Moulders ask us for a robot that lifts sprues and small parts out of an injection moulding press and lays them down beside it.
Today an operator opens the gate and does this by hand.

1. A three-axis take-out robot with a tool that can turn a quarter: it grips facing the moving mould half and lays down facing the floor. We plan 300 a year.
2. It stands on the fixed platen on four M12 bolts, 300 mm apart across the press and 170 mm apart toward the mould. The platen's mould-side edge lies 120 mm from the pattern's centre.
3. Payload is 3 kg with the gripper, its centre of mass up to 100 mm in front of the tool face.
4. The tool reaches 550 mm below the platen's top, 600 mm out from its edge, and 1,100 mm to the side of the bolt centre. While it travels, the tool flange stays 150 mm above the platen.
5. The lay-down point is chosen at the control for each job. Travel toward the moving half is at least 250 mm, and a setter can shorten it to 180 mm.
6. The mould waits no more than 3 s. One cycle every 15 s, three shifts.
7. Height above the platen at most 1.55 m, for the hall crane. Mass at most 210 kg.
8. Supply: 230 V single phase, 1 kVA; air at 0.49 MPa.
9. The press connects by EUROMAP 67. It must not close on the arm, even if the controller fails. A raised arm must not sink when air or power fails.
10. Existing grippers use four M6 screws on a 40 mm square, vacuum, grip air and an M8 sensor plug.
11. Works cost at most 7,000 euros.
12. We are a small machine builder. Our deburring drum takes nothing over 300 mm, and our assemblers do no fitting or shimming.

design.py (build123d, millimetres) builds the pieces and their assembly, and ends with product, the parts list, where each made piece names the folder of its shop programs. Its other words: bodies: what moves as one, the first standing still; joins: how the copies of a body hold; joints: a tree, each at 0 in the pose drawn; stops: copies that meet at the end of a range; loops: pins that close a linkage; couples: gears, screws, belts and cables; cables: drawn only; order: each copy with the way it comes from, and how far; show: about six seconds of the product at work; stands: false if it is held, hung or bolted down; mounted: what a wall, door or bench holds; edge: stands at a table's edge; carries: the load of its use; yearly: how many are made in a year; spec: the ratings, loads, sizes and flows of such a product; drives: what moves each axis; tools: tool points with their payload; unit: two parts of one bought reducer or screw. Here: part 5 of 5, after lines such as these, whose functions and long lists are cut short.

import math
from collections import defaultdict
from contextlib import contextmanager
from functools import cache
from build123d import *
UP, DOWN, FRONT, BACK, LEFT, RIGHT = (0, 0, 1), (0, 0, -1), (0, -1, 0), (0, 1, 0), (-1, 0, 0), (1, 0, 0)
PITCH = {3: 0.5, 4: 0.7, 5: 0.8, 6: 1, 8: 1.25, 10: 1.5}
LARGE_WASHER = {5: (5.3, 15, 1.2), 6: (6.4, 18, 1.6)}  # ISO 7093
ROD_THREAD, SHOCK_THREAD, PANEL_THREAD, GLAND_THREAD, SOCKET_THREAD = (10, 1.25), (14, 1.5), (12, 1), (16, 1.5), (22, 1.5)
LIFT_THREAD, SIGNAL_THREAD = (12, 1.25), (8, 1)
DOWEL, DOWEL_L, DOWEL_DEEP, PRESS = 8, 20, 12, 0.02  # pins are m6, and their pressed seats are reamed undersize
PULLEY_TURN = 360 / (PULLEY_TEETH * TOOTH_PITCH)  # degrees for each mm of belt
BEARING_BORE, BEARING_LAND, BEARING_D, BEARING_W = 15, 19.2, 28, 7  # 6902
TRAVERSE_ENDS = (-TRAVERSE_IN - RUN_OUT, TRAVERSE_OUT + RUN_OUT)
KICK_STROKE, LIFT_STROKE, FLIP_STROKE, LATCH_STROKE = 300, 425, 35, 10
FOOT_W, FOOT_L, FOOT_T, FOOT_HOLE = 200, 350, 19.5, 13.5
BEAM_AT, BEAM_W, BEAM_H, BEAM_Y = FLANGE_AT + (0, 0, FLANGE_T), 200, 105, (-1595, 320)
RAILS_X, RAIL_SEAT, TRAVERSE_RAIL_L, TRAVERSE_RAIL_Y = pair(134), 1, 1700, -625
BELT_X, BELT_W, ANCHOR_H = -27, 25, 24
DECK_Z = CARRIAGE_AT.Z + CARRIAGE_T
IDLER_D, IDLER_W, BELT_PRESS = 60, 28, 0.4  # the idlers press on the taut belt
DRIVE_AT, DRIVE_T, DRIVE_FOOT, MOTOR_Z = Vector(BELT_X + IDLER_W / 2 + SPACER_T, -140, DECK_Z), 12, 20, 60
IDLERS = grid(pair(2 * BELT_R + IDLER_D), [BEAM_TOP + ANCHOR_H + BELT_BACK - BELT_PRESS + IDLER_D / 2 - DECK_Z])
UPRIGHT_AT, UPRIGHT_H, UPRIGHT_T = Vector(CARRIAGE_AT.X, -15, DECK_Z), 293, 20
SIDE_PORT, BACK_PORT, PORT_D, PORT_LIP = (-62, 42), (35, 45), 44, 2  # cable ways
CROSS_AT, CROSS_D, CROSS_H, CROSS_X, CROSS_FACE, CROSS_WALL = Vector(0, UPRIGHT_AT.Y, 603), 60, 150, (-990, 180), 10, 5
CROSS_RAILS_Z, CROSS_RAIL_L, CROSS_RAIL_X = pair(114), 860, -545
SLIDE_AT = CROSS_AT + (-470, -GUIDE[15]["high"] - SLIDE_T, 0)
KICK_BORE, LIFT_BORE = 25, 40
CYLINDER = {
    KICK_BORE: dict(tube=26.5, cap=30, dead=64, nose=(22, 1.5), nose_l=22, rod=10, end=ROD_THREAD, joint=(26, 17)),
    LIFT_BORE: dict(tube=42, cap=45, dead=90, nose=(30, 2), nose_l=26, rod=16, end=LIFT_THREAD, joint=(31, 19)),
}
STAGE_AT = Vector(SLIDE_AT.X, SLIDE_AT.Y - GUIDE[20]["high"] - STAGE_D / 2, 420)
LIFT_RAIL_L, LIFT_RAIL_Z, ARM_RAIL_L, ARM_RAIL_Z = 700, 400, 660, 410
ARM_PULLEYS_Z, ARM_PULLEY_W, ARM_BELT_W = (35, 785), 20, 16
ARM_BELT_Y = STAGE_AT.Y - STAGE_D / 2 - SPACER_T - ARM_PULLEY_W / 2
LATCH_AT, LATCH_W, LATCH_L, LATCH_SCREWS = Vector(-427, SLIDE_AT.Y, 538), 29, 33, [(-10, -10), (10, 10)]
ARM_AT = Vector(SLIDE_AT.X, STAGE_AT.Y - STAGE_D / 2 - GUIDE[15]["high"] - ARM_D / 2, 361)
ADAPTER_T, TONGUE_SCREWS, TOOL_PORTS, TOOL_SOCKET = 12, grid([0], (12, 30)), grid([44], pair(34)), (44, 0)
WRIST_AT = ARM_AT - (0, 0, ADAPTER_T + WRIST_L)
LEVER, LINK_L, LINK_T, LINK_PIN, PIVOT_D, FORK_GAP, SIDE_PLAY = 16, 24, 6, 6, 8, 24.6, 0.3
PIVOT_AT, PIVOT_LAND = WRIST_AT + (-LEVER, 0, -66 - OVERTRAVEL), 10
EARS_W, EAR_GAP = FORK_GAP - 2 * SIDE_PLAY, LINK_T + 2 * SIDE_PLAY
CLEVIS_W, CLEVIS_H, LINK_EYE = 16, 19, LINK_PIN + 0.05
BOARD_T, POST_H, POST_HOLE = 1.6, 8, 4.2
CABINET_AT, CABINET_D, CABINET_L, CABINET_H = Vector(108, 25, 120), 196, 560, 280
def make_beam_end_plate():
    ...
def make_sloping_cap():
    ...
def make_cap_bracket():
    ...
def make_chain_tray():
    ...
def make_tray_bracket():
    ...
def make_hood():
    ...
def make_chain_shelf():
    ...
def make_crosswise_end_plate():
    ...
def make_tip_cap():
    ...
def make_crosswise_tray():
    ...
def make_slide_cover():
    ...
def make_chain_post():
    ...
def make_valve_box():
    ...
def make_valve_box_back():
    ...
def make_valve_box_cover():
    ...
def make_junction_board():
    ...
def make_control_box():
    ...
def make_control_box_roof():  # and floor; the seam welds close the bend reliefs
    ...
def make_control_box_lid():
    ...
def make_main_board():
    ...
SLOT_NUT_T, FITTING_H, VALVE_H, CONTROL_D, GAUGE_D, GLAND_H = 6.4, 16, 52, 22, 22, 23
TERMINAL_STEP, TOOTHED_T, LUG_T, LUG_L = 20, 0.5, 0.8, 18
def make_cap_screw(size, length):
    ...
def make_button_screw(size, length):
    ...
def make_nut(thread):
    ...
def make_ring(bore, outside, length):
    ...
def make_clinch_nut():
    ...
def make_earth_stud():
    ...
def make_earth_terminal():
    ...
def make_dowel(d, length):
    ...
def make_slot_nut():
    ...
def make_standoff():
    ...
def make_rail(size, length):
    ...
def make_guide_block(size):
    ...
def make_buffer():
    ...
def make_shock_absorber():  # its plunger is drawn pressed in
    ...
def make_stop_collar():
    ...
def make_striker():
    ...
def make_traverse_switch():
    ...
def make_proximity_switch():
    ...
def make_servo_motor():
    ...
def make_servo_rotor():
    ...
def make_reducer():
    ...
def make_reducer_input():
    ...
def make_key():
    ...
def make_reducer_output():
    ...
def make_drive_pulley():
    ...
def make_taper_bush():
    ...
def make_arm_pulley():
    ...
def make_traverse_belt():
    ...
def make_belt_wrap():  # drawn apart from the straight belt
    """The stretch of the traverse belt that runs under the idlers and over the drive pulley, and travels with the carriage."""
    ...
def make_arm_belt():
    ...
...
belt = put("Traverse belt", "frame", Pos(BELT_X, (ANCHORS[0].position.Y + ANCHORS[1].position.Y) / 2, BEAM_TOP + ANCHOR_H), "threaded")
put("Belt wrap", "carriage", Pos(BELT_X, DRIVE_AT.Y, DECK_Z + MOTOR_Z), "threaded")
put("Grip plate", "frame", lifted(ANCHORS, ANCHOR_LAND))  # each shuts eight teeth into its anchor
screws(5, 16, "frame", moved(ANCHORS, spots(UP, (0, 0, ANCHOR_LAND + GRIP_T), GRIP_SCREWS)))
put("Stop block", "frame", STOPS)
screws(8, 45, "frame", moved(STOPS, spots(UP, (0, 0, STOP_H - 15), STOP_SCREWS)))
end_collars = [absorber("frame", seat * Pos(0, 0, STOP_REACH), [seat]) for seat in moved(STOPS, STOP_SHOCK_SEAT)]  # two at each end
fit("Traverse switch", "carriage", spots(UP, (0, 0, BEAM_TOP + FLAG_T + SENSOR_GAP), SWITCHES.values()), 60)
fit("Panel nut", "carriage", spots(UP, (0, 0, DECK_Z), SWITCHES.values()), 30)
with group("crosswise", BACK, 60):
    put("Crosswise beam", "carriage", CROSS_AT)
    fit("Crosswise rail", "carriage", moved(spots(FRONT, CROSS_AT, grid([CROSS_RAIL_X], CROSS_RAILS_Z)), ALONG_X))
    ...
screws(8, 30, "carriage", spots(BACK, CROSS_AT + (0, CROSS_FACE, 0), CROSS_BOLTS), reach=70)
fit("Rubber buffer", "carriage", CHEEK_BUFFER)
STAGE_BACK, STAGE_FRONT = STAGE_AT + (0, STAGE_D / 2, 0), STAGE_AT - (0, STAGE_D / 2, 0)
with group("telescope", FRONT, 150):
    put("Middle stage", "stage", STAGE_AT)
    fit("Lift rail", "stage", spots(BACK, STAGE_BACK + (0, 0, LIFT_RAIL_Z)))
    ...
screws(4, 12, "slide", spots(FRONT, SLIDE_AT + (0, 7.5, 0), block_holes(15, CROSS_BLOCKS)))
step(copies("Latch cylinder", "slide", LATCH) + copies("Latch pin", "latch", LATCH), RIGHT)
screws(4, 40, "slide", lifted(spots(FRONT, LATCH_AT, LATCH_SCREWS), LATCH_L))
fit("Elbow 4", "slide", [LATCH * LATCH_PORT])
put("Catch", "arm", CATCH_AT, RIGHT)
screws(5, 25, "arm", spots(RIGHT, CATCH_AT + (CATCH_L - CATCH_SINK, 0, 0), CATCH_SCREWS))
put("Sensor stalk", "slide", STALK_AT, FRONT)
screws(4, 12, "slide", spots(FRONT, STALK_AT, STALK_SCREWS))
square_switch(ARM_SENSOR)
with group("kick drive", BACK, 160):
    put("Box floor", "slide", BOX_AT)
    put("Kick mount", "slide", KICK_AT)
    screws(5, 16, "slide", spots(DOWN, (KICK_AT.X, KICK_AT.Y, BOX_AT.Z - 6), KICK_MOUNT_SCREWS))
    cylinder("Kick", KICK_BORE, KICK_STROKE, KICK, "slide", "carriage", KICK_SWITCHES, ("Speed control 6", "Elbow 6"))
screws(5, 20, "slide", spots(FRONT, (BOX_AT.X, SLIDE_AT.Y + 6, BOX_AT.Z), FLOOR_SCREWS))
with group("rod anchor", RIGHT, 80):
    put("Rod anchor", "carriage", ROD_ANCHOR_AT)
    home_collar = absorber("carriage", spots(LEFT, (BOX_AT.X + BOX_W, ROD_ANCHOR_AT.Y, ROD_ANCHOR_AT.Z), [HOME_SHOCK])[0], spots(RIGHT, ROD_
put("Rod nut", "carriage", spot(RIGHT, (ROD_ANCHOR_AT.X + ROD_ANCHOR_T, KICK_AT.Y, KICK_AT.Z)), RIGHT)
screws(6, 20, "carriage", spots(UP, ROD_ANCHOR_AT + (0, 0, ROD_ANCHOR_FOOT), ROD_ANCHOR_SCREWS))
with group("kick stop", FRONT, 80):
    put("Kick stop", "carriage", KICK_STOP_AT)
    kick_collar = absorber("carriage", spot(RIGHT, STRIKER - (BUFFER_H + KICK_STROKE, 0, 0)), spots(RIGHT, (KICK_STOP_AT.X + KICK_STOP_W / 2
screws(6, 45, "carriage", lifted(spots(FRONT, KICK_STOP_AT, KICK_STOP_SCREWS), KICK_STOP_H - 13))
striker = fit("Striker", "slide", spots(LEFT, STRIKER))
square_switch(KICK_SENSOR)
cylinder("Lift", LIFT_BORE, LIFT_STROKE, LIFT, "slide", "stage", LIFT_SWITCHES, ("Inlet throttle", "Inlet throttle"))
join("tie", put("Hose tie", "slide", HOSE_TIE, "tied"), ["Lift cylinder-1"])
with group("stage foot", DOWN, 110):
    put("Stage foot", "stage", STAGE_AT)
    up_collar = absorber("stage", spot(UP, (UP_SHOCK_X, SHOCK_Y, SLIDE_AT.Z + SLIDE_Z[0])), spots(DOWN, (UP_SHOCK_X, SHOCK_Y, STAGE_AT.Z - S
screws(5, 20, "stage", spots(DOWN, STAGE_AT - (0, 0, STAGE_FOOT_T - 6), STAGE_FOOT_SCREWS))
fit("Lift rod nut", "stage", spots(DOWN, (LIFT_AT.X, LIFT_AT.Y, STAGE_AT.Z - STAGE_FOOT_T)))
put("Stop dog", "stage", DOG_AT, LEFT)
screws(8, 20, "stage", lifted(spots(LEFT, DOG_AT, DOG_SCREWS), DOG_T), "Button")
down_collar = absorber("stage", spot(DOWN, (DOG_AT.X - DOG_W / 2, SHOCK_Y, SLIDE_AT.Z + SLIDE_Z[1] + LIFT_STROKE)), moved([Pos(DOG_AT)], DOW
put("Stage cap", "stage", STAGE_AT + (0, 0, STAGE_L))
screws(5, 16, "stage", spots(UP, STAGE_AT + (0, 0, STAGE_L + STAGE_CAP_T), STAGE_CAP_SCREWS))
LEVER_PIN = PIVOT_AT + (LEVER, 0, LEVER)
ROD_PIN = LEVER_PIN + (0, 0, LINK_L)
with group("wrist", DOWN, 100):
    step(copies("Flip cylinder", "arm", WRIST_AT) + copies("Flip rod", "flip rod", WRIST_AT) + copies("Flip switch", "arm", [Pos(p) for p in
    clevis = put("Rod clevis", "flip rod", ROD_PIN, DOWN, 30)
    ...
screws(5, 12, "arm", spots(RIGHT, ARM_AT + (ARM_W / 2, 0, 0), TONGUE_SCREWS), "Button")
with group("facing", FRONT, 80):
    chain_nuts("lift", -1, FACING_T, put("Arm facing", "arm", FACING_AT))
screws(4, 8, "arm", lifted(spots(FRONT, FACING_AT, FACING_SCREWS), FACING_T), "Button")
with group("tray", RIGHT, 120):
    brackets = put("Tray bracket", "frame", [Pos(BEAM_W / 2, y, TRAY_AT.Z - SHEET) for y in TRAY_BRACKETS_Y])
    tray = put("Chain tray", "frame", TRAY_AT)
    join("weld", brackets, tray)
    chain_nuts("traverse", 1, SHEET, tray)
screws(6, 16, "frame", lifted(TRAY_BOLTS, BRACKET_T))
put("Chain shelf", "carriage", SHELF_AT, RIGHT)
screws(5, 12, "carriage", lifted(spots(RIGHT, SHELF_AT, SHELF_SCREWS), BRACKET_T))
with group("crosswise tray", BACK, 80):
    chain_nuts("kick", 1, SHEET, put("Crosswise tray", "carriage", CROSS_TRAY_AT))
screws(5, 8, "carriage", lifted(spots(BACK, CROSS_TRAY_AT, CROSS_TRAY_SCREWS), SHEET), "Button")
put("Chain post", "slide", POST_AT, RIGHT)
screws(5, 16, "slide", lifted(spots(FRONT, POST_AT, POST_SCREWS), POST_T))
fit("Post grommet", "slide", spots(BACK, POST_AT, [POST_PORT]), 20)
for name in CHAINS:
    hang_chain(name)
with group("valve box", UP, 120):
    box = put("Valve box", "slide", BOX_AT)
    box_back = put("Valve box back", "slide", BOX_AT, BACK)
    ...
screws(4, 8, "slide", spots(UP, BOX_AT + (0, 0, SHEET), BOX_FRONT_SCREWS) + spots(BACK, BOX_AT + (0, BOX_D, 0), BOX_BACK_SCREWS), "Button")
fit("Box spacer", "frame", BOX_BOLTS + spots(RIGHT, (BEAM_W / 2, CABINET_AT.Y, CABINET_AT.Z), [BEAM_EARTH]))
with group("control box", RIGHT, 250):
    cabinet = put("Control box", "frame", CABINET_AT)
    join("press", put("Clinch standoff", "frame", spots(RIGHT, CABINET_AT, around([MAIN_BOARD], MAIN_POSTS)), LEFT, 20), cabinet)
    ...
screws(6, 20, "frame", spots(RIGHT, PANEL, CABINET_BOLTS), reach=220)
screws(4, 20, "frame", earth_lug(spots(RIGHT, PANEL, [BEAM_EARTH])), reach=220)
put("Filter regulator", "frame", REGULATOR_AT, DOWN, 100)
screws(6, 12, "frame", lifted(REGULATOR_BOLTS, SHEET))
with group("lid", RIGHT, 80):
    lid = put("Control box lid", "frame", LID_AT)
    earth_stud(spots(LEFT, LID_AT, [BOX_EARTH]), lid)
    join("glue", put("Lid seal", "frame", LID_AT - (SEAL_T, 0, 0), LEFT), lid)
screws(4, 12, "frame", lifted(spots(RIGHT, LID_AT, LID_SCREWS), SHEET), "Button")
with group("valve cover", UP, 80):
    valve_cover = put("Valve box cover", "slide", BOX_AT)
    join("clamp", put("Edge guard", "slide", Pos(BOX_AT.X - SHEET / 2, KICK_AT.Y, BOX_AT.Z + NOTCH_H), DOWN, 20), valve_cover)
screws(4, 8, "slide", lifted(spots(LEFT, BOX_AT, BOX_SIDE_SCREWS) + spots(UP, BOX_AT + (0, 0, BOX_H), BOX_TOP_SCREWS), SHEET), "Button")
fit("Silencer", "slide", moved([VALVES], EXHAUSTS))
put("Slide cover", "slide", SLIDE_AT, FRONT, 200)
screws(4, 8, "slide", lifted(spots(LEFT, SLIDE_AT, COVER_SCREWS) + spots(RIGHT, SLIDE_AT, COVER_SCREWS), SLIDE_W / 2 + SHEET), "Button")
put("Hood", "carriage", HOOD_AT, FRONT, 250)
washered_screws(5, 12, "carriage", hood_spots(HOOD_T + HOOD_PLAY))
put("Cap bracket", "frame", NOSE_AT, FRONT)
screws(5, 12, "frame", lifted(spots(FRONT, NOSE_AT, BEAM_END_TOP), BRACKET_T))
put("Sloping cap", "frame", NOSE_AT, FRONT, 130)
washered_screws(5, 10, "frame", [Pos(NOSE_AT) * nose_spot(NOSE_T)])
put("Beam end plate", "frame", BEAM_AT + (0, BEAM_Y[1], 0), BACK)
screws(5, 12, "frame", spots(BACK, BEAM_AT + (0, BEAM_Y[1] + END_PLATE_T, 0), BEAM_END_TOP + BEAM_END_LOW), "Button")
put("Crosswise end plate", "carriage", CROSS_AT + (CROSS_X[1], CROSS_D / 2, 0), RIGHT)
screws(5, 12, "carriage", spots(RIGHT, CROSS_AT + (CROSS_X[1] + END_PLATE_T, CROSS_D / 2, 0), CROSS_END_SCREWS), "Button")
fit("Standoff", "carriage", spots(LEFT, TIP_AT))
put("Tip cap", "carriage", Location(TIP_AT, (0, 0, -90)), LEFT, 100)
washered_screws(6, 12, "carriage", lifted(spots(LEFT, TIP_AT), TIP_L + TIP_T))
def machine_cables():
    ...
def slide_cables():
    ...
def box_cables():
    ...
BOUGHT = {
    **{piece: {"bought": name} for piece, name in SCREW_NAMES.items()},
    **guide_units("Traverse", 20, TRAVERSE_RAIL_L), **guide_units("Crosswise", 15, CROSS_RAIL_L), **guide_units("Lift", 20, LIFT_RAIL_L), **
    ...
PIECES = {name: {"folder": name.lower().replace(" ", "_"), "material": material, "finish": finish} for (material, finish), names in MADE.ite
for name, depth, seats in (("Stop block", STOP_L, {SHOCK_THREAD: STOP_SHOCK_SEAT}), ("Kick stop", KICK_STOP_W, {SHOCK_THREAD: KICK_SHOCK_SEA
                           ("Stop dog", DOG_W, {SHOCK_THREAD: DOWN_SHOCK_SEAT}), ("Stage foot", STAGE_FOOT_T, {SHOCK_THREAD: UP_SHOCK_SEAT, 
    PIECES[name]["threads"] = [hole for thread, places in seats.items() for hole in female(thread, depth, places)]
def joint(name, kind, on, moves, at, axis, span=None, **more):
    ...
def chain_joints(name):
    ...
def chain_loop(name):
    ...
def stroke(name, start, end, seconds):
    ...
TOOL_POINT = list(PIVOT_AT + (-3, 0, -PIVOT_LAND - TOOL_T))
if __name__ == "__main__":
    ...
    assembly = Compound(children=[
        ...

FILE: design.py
        *[place * make_tray_bracket() for place in PLACES["Tray bracket"]],  # Tray bracket
        *[place * make_chain_tray() for place in PLACES["Chain tray"]],  # Chain tray
        *[place * make_chain_shelf() for place in PLACES["Chain shelf"]],  # Chain shelf
        *[place * make_crosswise_tray() for place in PLACES["Crosswise tray"]],  # Crosswise tray
        *[place * make_chain_post() for place in PLACES["Chain post"]],  # Chain post
        *[place * make_valve_box() for place in PLACES["Valve box"]],  # Valve box
        *[place * make_valve_box_back() for place in PLACES["Valve box back"]],  # Valve box back
        *[place * make_junction_board() for place in PLACES["Junction board"]],  # Junction board
        *[place * make_control_box() for place in PLACES["Control box"]],  # Control box
        *[place * make_control_box_roof() for place in PLACES["Control box roof"]],  # Control box roof
        *[place * make_main_board() for place in PLACES["Main board"]],  # Main board
        *[place * make_control_box_lid() for place in PLACES["Control box lid"]],  # Control box lid
        *[place * make_valve_box_cover() for place in PLACES["Valve box cover"]],  # Valve box cover
        *[place * make_slide_cover() for place in PLACES["Slide cover"]],  # Slide cover
        *[place * make_hood() for place in PLACES["Hood"]],  # Hood
        *[place * make_cap_bracket() for place in PLACES["Cap bracket"]],  # Cap bracket
        *[place * make_sloping_cap() for place in PLACES["Sloping cap"]],  # Sloping cap
        *[place * make_beam_end_plate() for place in PLACES["Beam end plate"]],  # Beam end plate
        *[place * make_crosswise_end_plate() for place in PLACES["Crosswise end plate"]],  # Crosswise end plate
        *[place * make_tip_cap() for place in PLACES["Tip cap"]],  # Tip cap
        *[place * make_dowel(DOWEL, DOWEL_L) for place in PLACES["Dowel pin"]],  # Dowel pin
        *[place * make_rail(20, TRAVERSE_RAIL_L) for place in PLACES["Traverse rail"]],  # Traverse rail
        *[place * make_guide_block(20) for place in PLACES["Traverse block"]],  # Traverse block
        *[place * make_slot_nut() for place in PLACES["Slot nut"]],  # Slot nut
        *[place * make_ring(PORT_D - 4, PORT_D + 0.6, UPRIGHT_T + 2 * PORT_LIP) for place in PLACES["Port sleeve"]],  # Port sleeve
        *[place * make_reducer() for place in PLACES["Reducer"]],  # Reducer
        *[place * make_reducer_input() for place in PLACES["Reducer input"]],  # Reducer input
        *[place * make_reducer_output() for place in PLACES["Reducer output"]],  # Reducer output
        *[place * make_servo_rotor() for place in PLACES["Servo rotor"]],  # Servo rotor
        *[place * make_servo_motor() for place in PLACES["Servo motor"]],  # Servo motor
        *[place * make_key() for place in PLACES["Key"]],  # Key
        *[place * make_drive_pulley() for place in PLACES["Drive pulley"]],  # Drive pulley
        *[place * make_taper_bush() for place in PLACES["Taper bush"]],  # Taper bush
        *[place * make_ring(BEARING_LAND + 0.4, BEARING_D, BEARING_W) for place in PLACES["Bearing outer ring"]],  # Bearing outer ring
        *[place * make_ring(BEARING_BORE, BEARING_LAND, BEARING_W) for place in PLACES["Bearing inner ring"]],  # Bearing inner ring
        *[place * make_traverse_belt() for place in PLACES["Traverse belt"]],  # Traverse belt
        *[place * make_belt_wrap() for place in PLACES["Belt wrap"]],  # Belt wrap
        *[place * make_buffer() for place in PLACES["Rubber buffer"]],  # Rubber buffer
        *[place * make_traverse_switch() for place in PLACES["Traverse switch"]],  # Traverse switch
        *[place * make_proximity_switch() for place in PLACES["Proximity switch"]],  # Proximity switch
        *[place * make_rail(15, CROSS_RAIL_L) for place in PLACES["Crosswise rail"]],  # Crosswise rail
        *[place * make_guide_block(15) for place in PLACES["Crosswise block"]],  # Crosswise block
        *[place * make_rail(20, LIFT_RAIL_L) for place in PLACES["Lift rail"]],  # Lift rail
        *[place * make_rail(15, ARM_RAIL_L) for place in PLACES["Arm rail"]],  # Arm rail
        *[place * make_guide_block(20) for place in PLACES["Lift block"]],  # Lift block
        *[place * make_guide_block(15) for place in PLACES["Arm block"]],  # Arm block
        *[place * make_arm_pulley() for place in PLACES["Arm pulley"]],  # Arm pulley
        *[place * make_arm_belt() for place in PLACES["Arm belt"]],  # Arm belt
        *[place * make_grommet("Arm") for place in PLACES["Arm grommet"]],  # Arm grommet
        *[place * make_latch_cylinder() for place in PLACES["Latch cylinder"]],  # Latch cylinder
        *[place * make_latch_pin() for place in PLACES["Latch pin"]],  # Latch pin
        *[place * make_elbow(4) for place in PLACES["Elbow 4"]],  # Elbow 4
        *[place * make_cylinder_barrel(KICK_BORE, KICK_STROKE) for place in PLACES["Kick cylinder"]],  # Kick cylinder
        *[place * make_cylinder_rod(KICK_BORE, KICK_STROKE) for place in PLACES["Kick rod"]],  # Kick rod
        *[place * make_reed_switch(KICK_BORE) for place in PLACES["Kick switch"]],  # Kick switch
        *[place * make_nut(SOCKET_THREAD) for place in PLACES["Nut M22"]],  # Nut M22
        *[place * make_nut(ROD_THREAD) for place in PLACES["Rod nut"]],  # Rod nut

        *[place * make_floating_joint(KICK_BORE) for place in PLACES["Floating joint"]],  # Floating joint
        *[place * make_speed_control(6) for place in PLACES["Speed control 6"]],  # Speed control 6
        *[place * make_elbow(6) for place in PLACES["Elbow 6"]],  # Elbow 6
        *[place * make_shock_absorber() for place in PLACES["Shock absorber"]],  # Shock absorber
        *[place * make_nut(SHOCK_THREAD) for place in PLACES["Shock nut"]],  # Shock nut
        *[place * make_stop_collar() for place in PLACES["Stop collar"]],  # Stop collar
        *[place * make_striker() for place in PLACES["Striker"]],  # Striker
        *[place * make_cylinder_barrel(LIFT_BORE, LIFT_STROKE) for place in PLACES["Lift cylinder"]],  # Lift cylinder
        *[place * make_cylinder_rod(LIFT_BORE, LIFT_STROKE) for place in PLACES["Lift rod"]],  # Lift rod
        *[place * make_reed_switch(LIFT_BORE) for place in PLACES["Lift switch"]],  # Lift switch
        *[place * make_nut(CYLINDER[LIFT_BORE]["nose"]) for place in PLACES["Nut M30"]],  # Nut M30
        *[place * make_nut(LIFT_THREAD) for place in PLACES["Lift rod nut"]],  # Lift rod nut
        *[place * make_floating_joint(LIFT_BORE) for place in PLACES["Lift floating joint"]],  # Lift floating joint
        *[place * make_speed_control(6) for place in PLACES["Inlet throttle"]],  # Inlet throttle
        *[place * make_hose_tie() for place in PLACES["Hose tie"]],  # Hose tie
        *[place * make_flip_cylinder() for place in PLACES["Flip cylinder"]],  # Flip cylinder
        *[place * make_flip_rod() for place in PLACES["Flip rod"]],  # Flip rod
        *[place * make_flip_switch() for place in PLACES["Flip switch"]],  # Flip switch
        *[place * make_dowel(LINK_PIN, CLEVIS_W) for place in PLACES["Clevis pin"]],  # Clevis pin
        *[place * make_ring(PIVOT_D, PIVOT_D + 2 + 2 * PRESS, 8) for place in PLACES["Pivot bush"]],  # Pivot bush
        *[place * make_dowel(LINK_PIN, EARS_W) for place in PLACES["Lever pin"]],  # Lever pin
        *[place * make_pivot_clip() for place in PLACES["Pivot clip"]],  # Pivot clip
        *[place * make_speed_control(4) for place in PLACES["Speed control 4"]],  # Speed control 4
        *[place * make_tool_fitting() for place in PLACES["Tool fitting"]],  # Tool fitting
        *[place * make_port_plug() for place in PLACES["Port plug"]],  # Port plug
        *[place * make_tool_socket() for place in PLACES["Tool socket"]],  # Tool socket
        *[place * make_clinch_nut() for place in PLACES["Clinch nut"]],  # Clinch nut
        *[place * make_grommet("Post") for place in PLACES["Post grommet"]],  # Post grommet
        *[place * make_chain_bracket("large", -1) for place in PLACES["Large chain start"]],  # Large chain start
        *[place * make_chain_bracket("large", 1) for place in PLACES["Large chain end"]],  # Large chain end
        *[place * make_chain_link("large") for place in PLACES["Large chain link"]],  # Large chain link
        *[place * make_chain_bracket("small", -1) for place in PLACES["Small chain start"]],  # Small chain start
        *[place * make_chain_bracket("small", 1) for place in PLACES["Small chain end"]],  # Small chain end
        *[place * make_chain_link("small") for place in PLACES["Small chain link"]],  # Small chain link
        *[place * make_ring(3, POST_HOLE, POST_H) for place in PLACES["Clinch standoff"]],  # Clinch standoff
        *[place * make_grommet("Box") for place in PLACES["Box grommet"]],  # Box grommet
        *[place * make_valve_terminal() for place in PLACES["Valve terminal"]],  # Valve terminal
        *[place * make_ejector() for place in PLACES["Vacuum ejector"]],  # Vacuum ejector
        *[place * make_latch_valve() for place in PLACES["Latch valve"]],  # Latch valve
        *[place * make_flow_control() for place in PLACES["Flow control"]],  # Flow control
        *[place * make_pressure_switch() for place in PLACES["Pressure switch"]],  # Pressure switch
        *[place * make_nut(PANEL_THREAD) for place in PLACES["Panel nut"]],  # Panel nut
        *[place * make_ring(6.4, 16, CABINET_AT.X - BEAM_W / 2) for place in PLACES["Box spacer"]],  # Box spacer
        *[place * make_earth_stud() for place in PLACES["Earth stud"]],  # Earth stud
        *[place * make_ring(4.3, 8, TOOTHED_T) for place in PLACES["Toothed washer"]],  # Toothed washer
        *[place * make_earth_terminal() for place in PLACES["Earth terminal"]],  # Earth terminal
        *[place * make_nut((4, PITCH[4])) for place in PLACES["Nut M4"]],  # Nut M4
        *[place * make_nut((8, PITCH[8])) for place in PLACES["Nut M8"]],  # Nut M8
        *[place * make_fan() for place in PLACES["Fan"]],  # Fan
        *[place * make_air_filter() for place in PLACES["Air filter"]],  # Air filter
        *[place * make_press_socket() for place in PLACES["Press socket"]],  # Press socket
        *[place * make_main_switch() for place in PLACES["Main switch"]],  # Main switch
        *[place * make_main_switch_handle() for place in PLACES["Main switch handle"]],  # Main switch handle
        *[place * make_gland() for place in PLACES["Cable gland"]],  # Cable gland
        *[place * make_nut(GLAND_THREAD) for place in PLACES["Gland nut"]],  # Gland nut
        *[place * make_stop_button() for place in PLACES["Stop button"]],  # Stop button
        *[place * make_panel_socket() for place in PLACES["Panel socket"]],  # Panel socket
        *[place * make_servo_drive() for place in PLACES["Servo drive"]],  # Servo drive
        *[place * make_din_rail() for place in PLACES["DIN rail"]],  # DIN rail
        *[place * make_rail_unit("Circuit breaker") for place in PLACES["Circuit breaker"]],  # Circuit breaker
        *[place * make_rail_unit("Contactor") for place in PLACES["Contactor"]],  # Contactor
        *[place * make_rail_unit("Stop relay") for place in PLACES["Stop relay"]],  # Stop relay
        *[place * make_rail_unit("Guard relay") for place in PLACES["Guard relay"]],  # Guard relay
        *[place * make_rail_unit("Power supply") for place in PLACES["Power supply"]],  # Power supply
        *[place * make_rail_unit("Mains filter") for place in PLACES["Mains filter"]],  # Mains filter
        *[place * make_rail_unit("Earth block") for place in PLACES["Earth block"]],  # Earth block
        *[place * make_filter_regulator() for place in PLACES["Filter regulator"]],  # Filter regulator
        *[place * make_lid_seal() for place in PLACES["Lid seal"]],  # Lid seal
        *[place * make_edge_guard() for place in PLACES["Edge guard"]],  # Edge guard
        *[place * make_silencer() for place in PLACES["Silencer"]],  # Silencer
        *[place * make_ring(*LARGE_WASHER[5]) for place in PLACES["Large washer M5"]],  # Large washer M5
        *[place * make_standoff() for place in PLACES["Standoff"]],  # Standoff
        *[place * make_ring(*LARGE_WASHER[6]) for place in PLACES["Large washer M6"]],  # Large washer M6
        *[place * make_button_screw(4, 6) for place in PLACES["Button screw M4x6"]],  # Button screw M4x6
        *[place * make_button_screw(4, 8) for place in PLACES["Button screw M4x8"]],  # Button screw M4x8
        *[place * make_button_screw(4, 12) for place in PLACES["Button screw M4x12"]],  # Button screw M4x12
        *[place * make_button_screw(5, 8) for place in PLACES["Button screw M5x8"]],  # Button screw M5x8
        *[place * make_button_screw(5, 10) for place in PLACES["Button screw M5x10"]],  # Button screw M5x10
        *[place * make_button_screw(5, 12) for place in PLACES["Button screw M5x12"]],  # Button screw M5x12
        *[place * make_button_screw(6, 12) for place in PLACES["Button screw M6x12"]],  # Button screw M6x12
        *[place * make_button_screw(8, 20) for place in PLACES["Button screw M8x20"]],  # Button screw M8x20
        *[place * make_cap_screw(3, 6) for place in PLACES["Cap screw M3x6"]],  # Cap screw M3x6
        *[place * make_cap_screw(3, 25) for place in PLACES["Cap screw M3x25"]],  # Cap screw M3x25
        *[place * make_cap_screw(4, 10) for place in PLACES["Cap screw M4x10"]],  # Cap screw M4x10
        *[place * make_cap_screw(4, 12) for place in PLACES["Cap screw M4x12"]],  # Cap screw M4x12
        *[place * make_cap_screw(4, 16) for place in PLACES["Cap screw M4x16"]],  # Cap screw M4x16
        *[place * make_cap_screw(4, 18) for place in PLACES["Cap screw M4x18"]],  # Cap screw M4x18
        *[place * make_cap_screw(4, 20) for place in PLACES["Cap screw M4x20"]],  # Cap screw M4x20
        *[place * make_cap_screw(4, 40) for place in PLACES["Cap screw M4x40"]],  # Cap screw M4x40
        *[place * make_cap_screw(5, 12) for place in PLACES["Cap screw M5x12"]],  # Cap screw M5x12
        *[place * make_cap_screw(5, 16) for place in PLACES["Cap screw M5x16"]],  # Cap screw M5x16
        *[place * make_cap_screw(5, 20) for place in PLACES["Cap screw M5x20"]],  # Cap screw M5x20
        *[place * make_cap_screw(5, 25) for place in PLACES["Cap screw M5x25"]],  # Cap screw M5x25
        *[place * make_cap_screw(5, 30) for place in PLACES["Cap screw M5x30"]],  # Cap screw M5x30
        *[place * make_cap_screw(5, 80) for place in PLACES["Cap screw M5x80"]],  # Cap screw M5x80
        *[place * make_cap_screw(5, 100) for place in PLACES["Cap screw M5x100"]],  # Cap screw M5x100
        *[place * make_cap_screw(6, 12) for place in PLACES["Cap screw M6x12"]],  # Cap screw M6x12
        *[place * make_cap_screw(6, 16) for place in PLACES["Cap screw M6x16"]],  # Cap screw M6x16
        *[place * make_cap_screw(6, 20) for place in PLACES["Cap screw M6x20"]],  # Cap screw M6x20
        *[place * make_cap_screw(6, 25) for place in PLACES["Cap screw M6x25"]],  # Cap screw M6x25
        *[place * make_cap_screw(6, 35) for place in PLACES["Cap screw M6x35"]],  # Cap screw M6x35
        *[place * make_cap_screw(6, 40) for place in PLACES["Cap screw M6x40"]],  # Cap screw M6x40
        *[place * make_cap_screw(6, 45) for place in PLACES["Cap screw M6x45"]],  # Cap screw M6x45
        *[place * make_cap_screw(8, 20) for place in PLACES["Cap screw M8x20"]],  # Cap screw M8x20
        *[place * make_cap_screw(8, 30) for place in PLACES["Cap screw M8x30"]],  # Cap screw M8x30
        *[place * make_cap_screw(8, 40) for place in PLACES["Cap screw M8x40"]],  # Cap screw M8x40
        *[place * make_cap_screw(8, 45) for place in PLACES["Cap screw M8x45"]],  # Cap screw M8x45
        *[place * make_cap_screw(10, 30) for place in PLACES["Cap screw M10x30"]],  # Cap screw M10x30
    ])

product = {
    "name": "Three-axis take-out robot with one servo drive",
    "yearly": 300,
    "pieces": {**PIECES, **BOUGHT},
    "bodies": dict(BODIES),
    "joins": JOINS,
    "joints": [
        joint("traverse", "slide", "frame", "carriage", RAIL_AT + (RAILS_X[0], DRIVE_AT.Y, 10), FRONT, TRAVERSE_ENDS),
        joint("kick", "slide", "carriage", "slide", CROSS_AT + (SLIDE_AT.X, -10, CROSS_RAILS_Z[1]), LEFT, (0, KICK_STROKE)),
        joint("lift", "slide", "slide", "stage", (STAGE_AT.X, STAGE_BACK.Y + 10, SLIDE_AT.Z), DOWN, (0, LIFT_STROKE)),
        joint("telescope", "slide", "stage", "arm", STAGE_FRONT + (0, -10, 620), DOWN, (0, LIFT_STROKE)),
        joint("flip", "hinge", "arm", "tool plate", PIVOT_AT, BACK, (0, 90)),
        joint("flip rod", "slide", "arm", "flip rod", WRIST_AT, DOWN, (0, 2 * LEVER)),
        joint("wrist link", "hinge", "flip rod", "wrist link", ROD_PIN, BACK),
        joint("latch", "slide", "slide", "latch", LATCH_AT, FRONT, (0, LATCH_STROKE)),
        joint("drive pulley", "hinge", "carriage", "drive pulley", OUTPUT.position, LEFT),
        joint("rotor", "hinge", "carriage", "rotor", MOTOR.position, LEFT),
        *(joint(f"idler {k + 1}", "hinge", "carriage", f"idler {k + 1}", (BELT_X, DRIVE_AT.Y + y, DECK_Z + z), RIGHT) for k, (y, z) in enumerate(IDLERS)),
        *(joint(name, "hinge", "stage", name, (STAGE_AT.X, ARM_BELT_Y, STAGE_AT.Z + z), BACK) for name, z in zip(("lower pulley", "upper pulley"), ARM_PULLEYS_Z)),
        *(link for name in CHAINS for link in chain_joints(name)),
    ],
    "stops": [
        {"joint": "traverse", "at": TRAVERSE_ENDS[0], "between": deck + end_collars[0]},
        {"joint": "traverse", "at": TRAVERSE_ENDS[1], "between": deck + end_collars[2]},
        {"joint": "kick", "at": 0, "between": ["Box floor-1", *home_collar]},
        {"joint": "kick", "at": KICK_STROKE, "between": striker + kick_collar},
        {"joint": "lift", "at": 0, "between": [*up_collar, "Slide plate-1"]},
        {"joint": "lift", "at": LIFT_STROKE, "between": [*down_collar, "Slide plate-1"]},
        *({"joint": "flip", "at": angle, "between": ["Flip plate-1", "Wrist fork-1"]} for angle in (0, 90)),
    ],
    "loops": [{"between": ["wrist link", "tool plate"], "at": list(LEVER_PIN), "axis": list(BACK)}, *map(chain_loop, CHAINS)],
    "couples": [
        {"follows": "drive pulley", "drive": "traverse", "ratio": PULLEY_TURN, "between": ["Drive pulley-1", *belt], "belt": "Belt wrap-1"},
        {"follows": "rotor", "drive": "drive pulley", "ratio": 10, "between": ["Reducer input-1", "Reducer output-1"], "unit": True},
        *({"follows": f"idler {k}", "drive": "traverse", "ratio": 360 / (math.pi * IDLER_D), "between": [f"Idler-{k}", *belt], "friction": True} for k in (1, 2)),
        {"follows": "telescope", "drive": "lift", "ratio": 1, "between": ["Belt clamp-3", "Belt clamp-1"], "belt": arm_belt[0]},
        {"follows": "lower pulley", "drive": "telescope", "ratio": PULLEY_TURN, "between": ["Arm pulley-1", "Belt clamp-2"], "belt": arm_belt[0]},
        {"follows": "upper pulley", "drive": "lower pulley", "between": ["Arm pulley-2", "Arm pulley-1"], "belt": arm_belt[0]},
    ],
    # Traverse: 1.27 N m (3.8 peak) x 10 x 0.9 on a pitch radius of 31.8. Cylinders at 0.49 MPa on the rod side; the wrist's peak is its push, the latch's rating its spring.
    "drives": [
        {"joint": "traverse", "by": ["Servo motor-1", "Servo rotor-1"], "rated": 360, "peak": 1070, "speed": 1000},
        {"joint": "kick", "by": ["Kick cylinder-1", "Kick rod-1"], "rated": 200, "peak": 200, "speed": 500},
        {"joint": "lift", "by": ["Lift cylinder-1", "Lift rod-1"], "rated": 517, "peak": 517, "speed": 700},
        {"joint": "flip", "by": ["Flip cylinder-1", "Flip rod-1"], "rated": 5.4, "peak": 6.3, "speed": 250},
        {"joint": "latch", "by": ["Latch cylinder-1", "Latch pin-1"], "rated": 10, "peak": 60, "speed": 200},
    ],
    "tools": [{"on": "Flip plate-1", "at": TOOL_POINT, "payload_kg": 3}],
    # Rails: 230 V, 4.3 A from the mains lead, through main switch, breaker and filter, to the 24 V supply and the servo drive's control side, and through the contactor to its power side.
    #   24 V, 2.5 A from the supply to the main board and its 2 A fuse; 5 V, 0.5 A from the main board's converter; safe 24 V through stop relay and guard relay in series.
    #   Earth: from the lead to the earth block, and on to filter, supply, servo drive, and to box, lid and beam, each on a stud or screw of its own.
    # Servo motor (2.8 A, 8.4 A peak): servo drive, orange cable. Encoder: servo drive, black cable; it counts on through a stop, and the main board reads it from the drive.
    # Eleven valve coils (1 W each): main board's transistors, grey trunk, junction board, valve lead. Fan, safety relays and contactor coil: main board, their own leads.
    # Four traverse switches: main board's inputs, their own leads; the two limits (break outputs) go straight on to the servo drive.
    # Six reed switches, kick and arm switches, two pressure switches and the gripper's socket: junction board, trunk, main board's inputs.
    # Stop relay, two channels: the buttons on box and pendant; its contacts also stop the press. Guard relay, two channels: the press's stop, its gate and the fence's gate.
    #   Without safe 24 V the drive brakes and then shorts the motor, the contactor drops, and no coil can be switched.
    # Press socket: "mould area free" is a force-guided relay that the arm switch or the outside switch feeds by wire; the mould cannot close without it.
    # Air, 0.49 MPa: shop hose, lockable vent valve, filter regulator, soft start, blue hose, manifold. Each cylinder line has an exhaust throttle, and both lines of the lift an inlet throttle too.
    #   Without current the 5/3 valves of lift, kick and flip centre, and their pilot checks shut both ends of each cylinder; they are bled by hand. Vacuum and grip stay as they were.
    #   The latch has a valve of its own, and the latch valve vents it below 0.35 MPa: it is out at any stop, and before the loaded arm sinks at 0.20 MPa. The arm is lifted off it before it is drawn back.
    # Cables and hoses are tied to both brackets of each chain; the ties are not drawn
    "cables": [*machine_cables(), *slide_cables(), *box_cables()],
    "order": STEPS[0],
    "show": [
        {"move": {"flip": 90}, "seconds": 0.4},
        *stroke("lift", 0, LIFT_STROKE, 0.7), *stroke("kick", 0, KICK_STROKE, 0.6), *stroke("kick", KICK_STROKE, 0, 0.6), *stroke("lift", LIFT_STROKE, 0, 0.7),
        *stroke("traverse", 0, 1050, 1.2),
        {"move": {"flip": 0}, "seconds": 0.4},
        *stroke("lift", 0, 300, 0.5), *stroke("lift", 300, 0, 0.5), *stroke("traverse", 1050, 0, 1.2),
        {"move": {"latch": LATCH_STROKE}, "seconds": 0.2},
    ],
    "carries": [{"on": ["Flip plate-1"], "newtons": 30}],
    "stands": False,
    "mounted": foot,  # on top of the press, inside the cell's fence
    "edge": [-1, 0, FOOT_W / 2 + 20],  # the platen ends here, and the arm dips into the mould beside it
    "spec": {
        "grams": 180000,
        "volts": 230,
        "watts": 1000,
        "flows": [{"of": "air", "bar": 4.9, "in": list(ARM_AT + (x, y, FITTING_H - 2)), "out": list(ARM_AT + (x, y, 1 - ADAPTER_T)), "bore": 2} for x, y in TOOL_PORTS],
    },
}
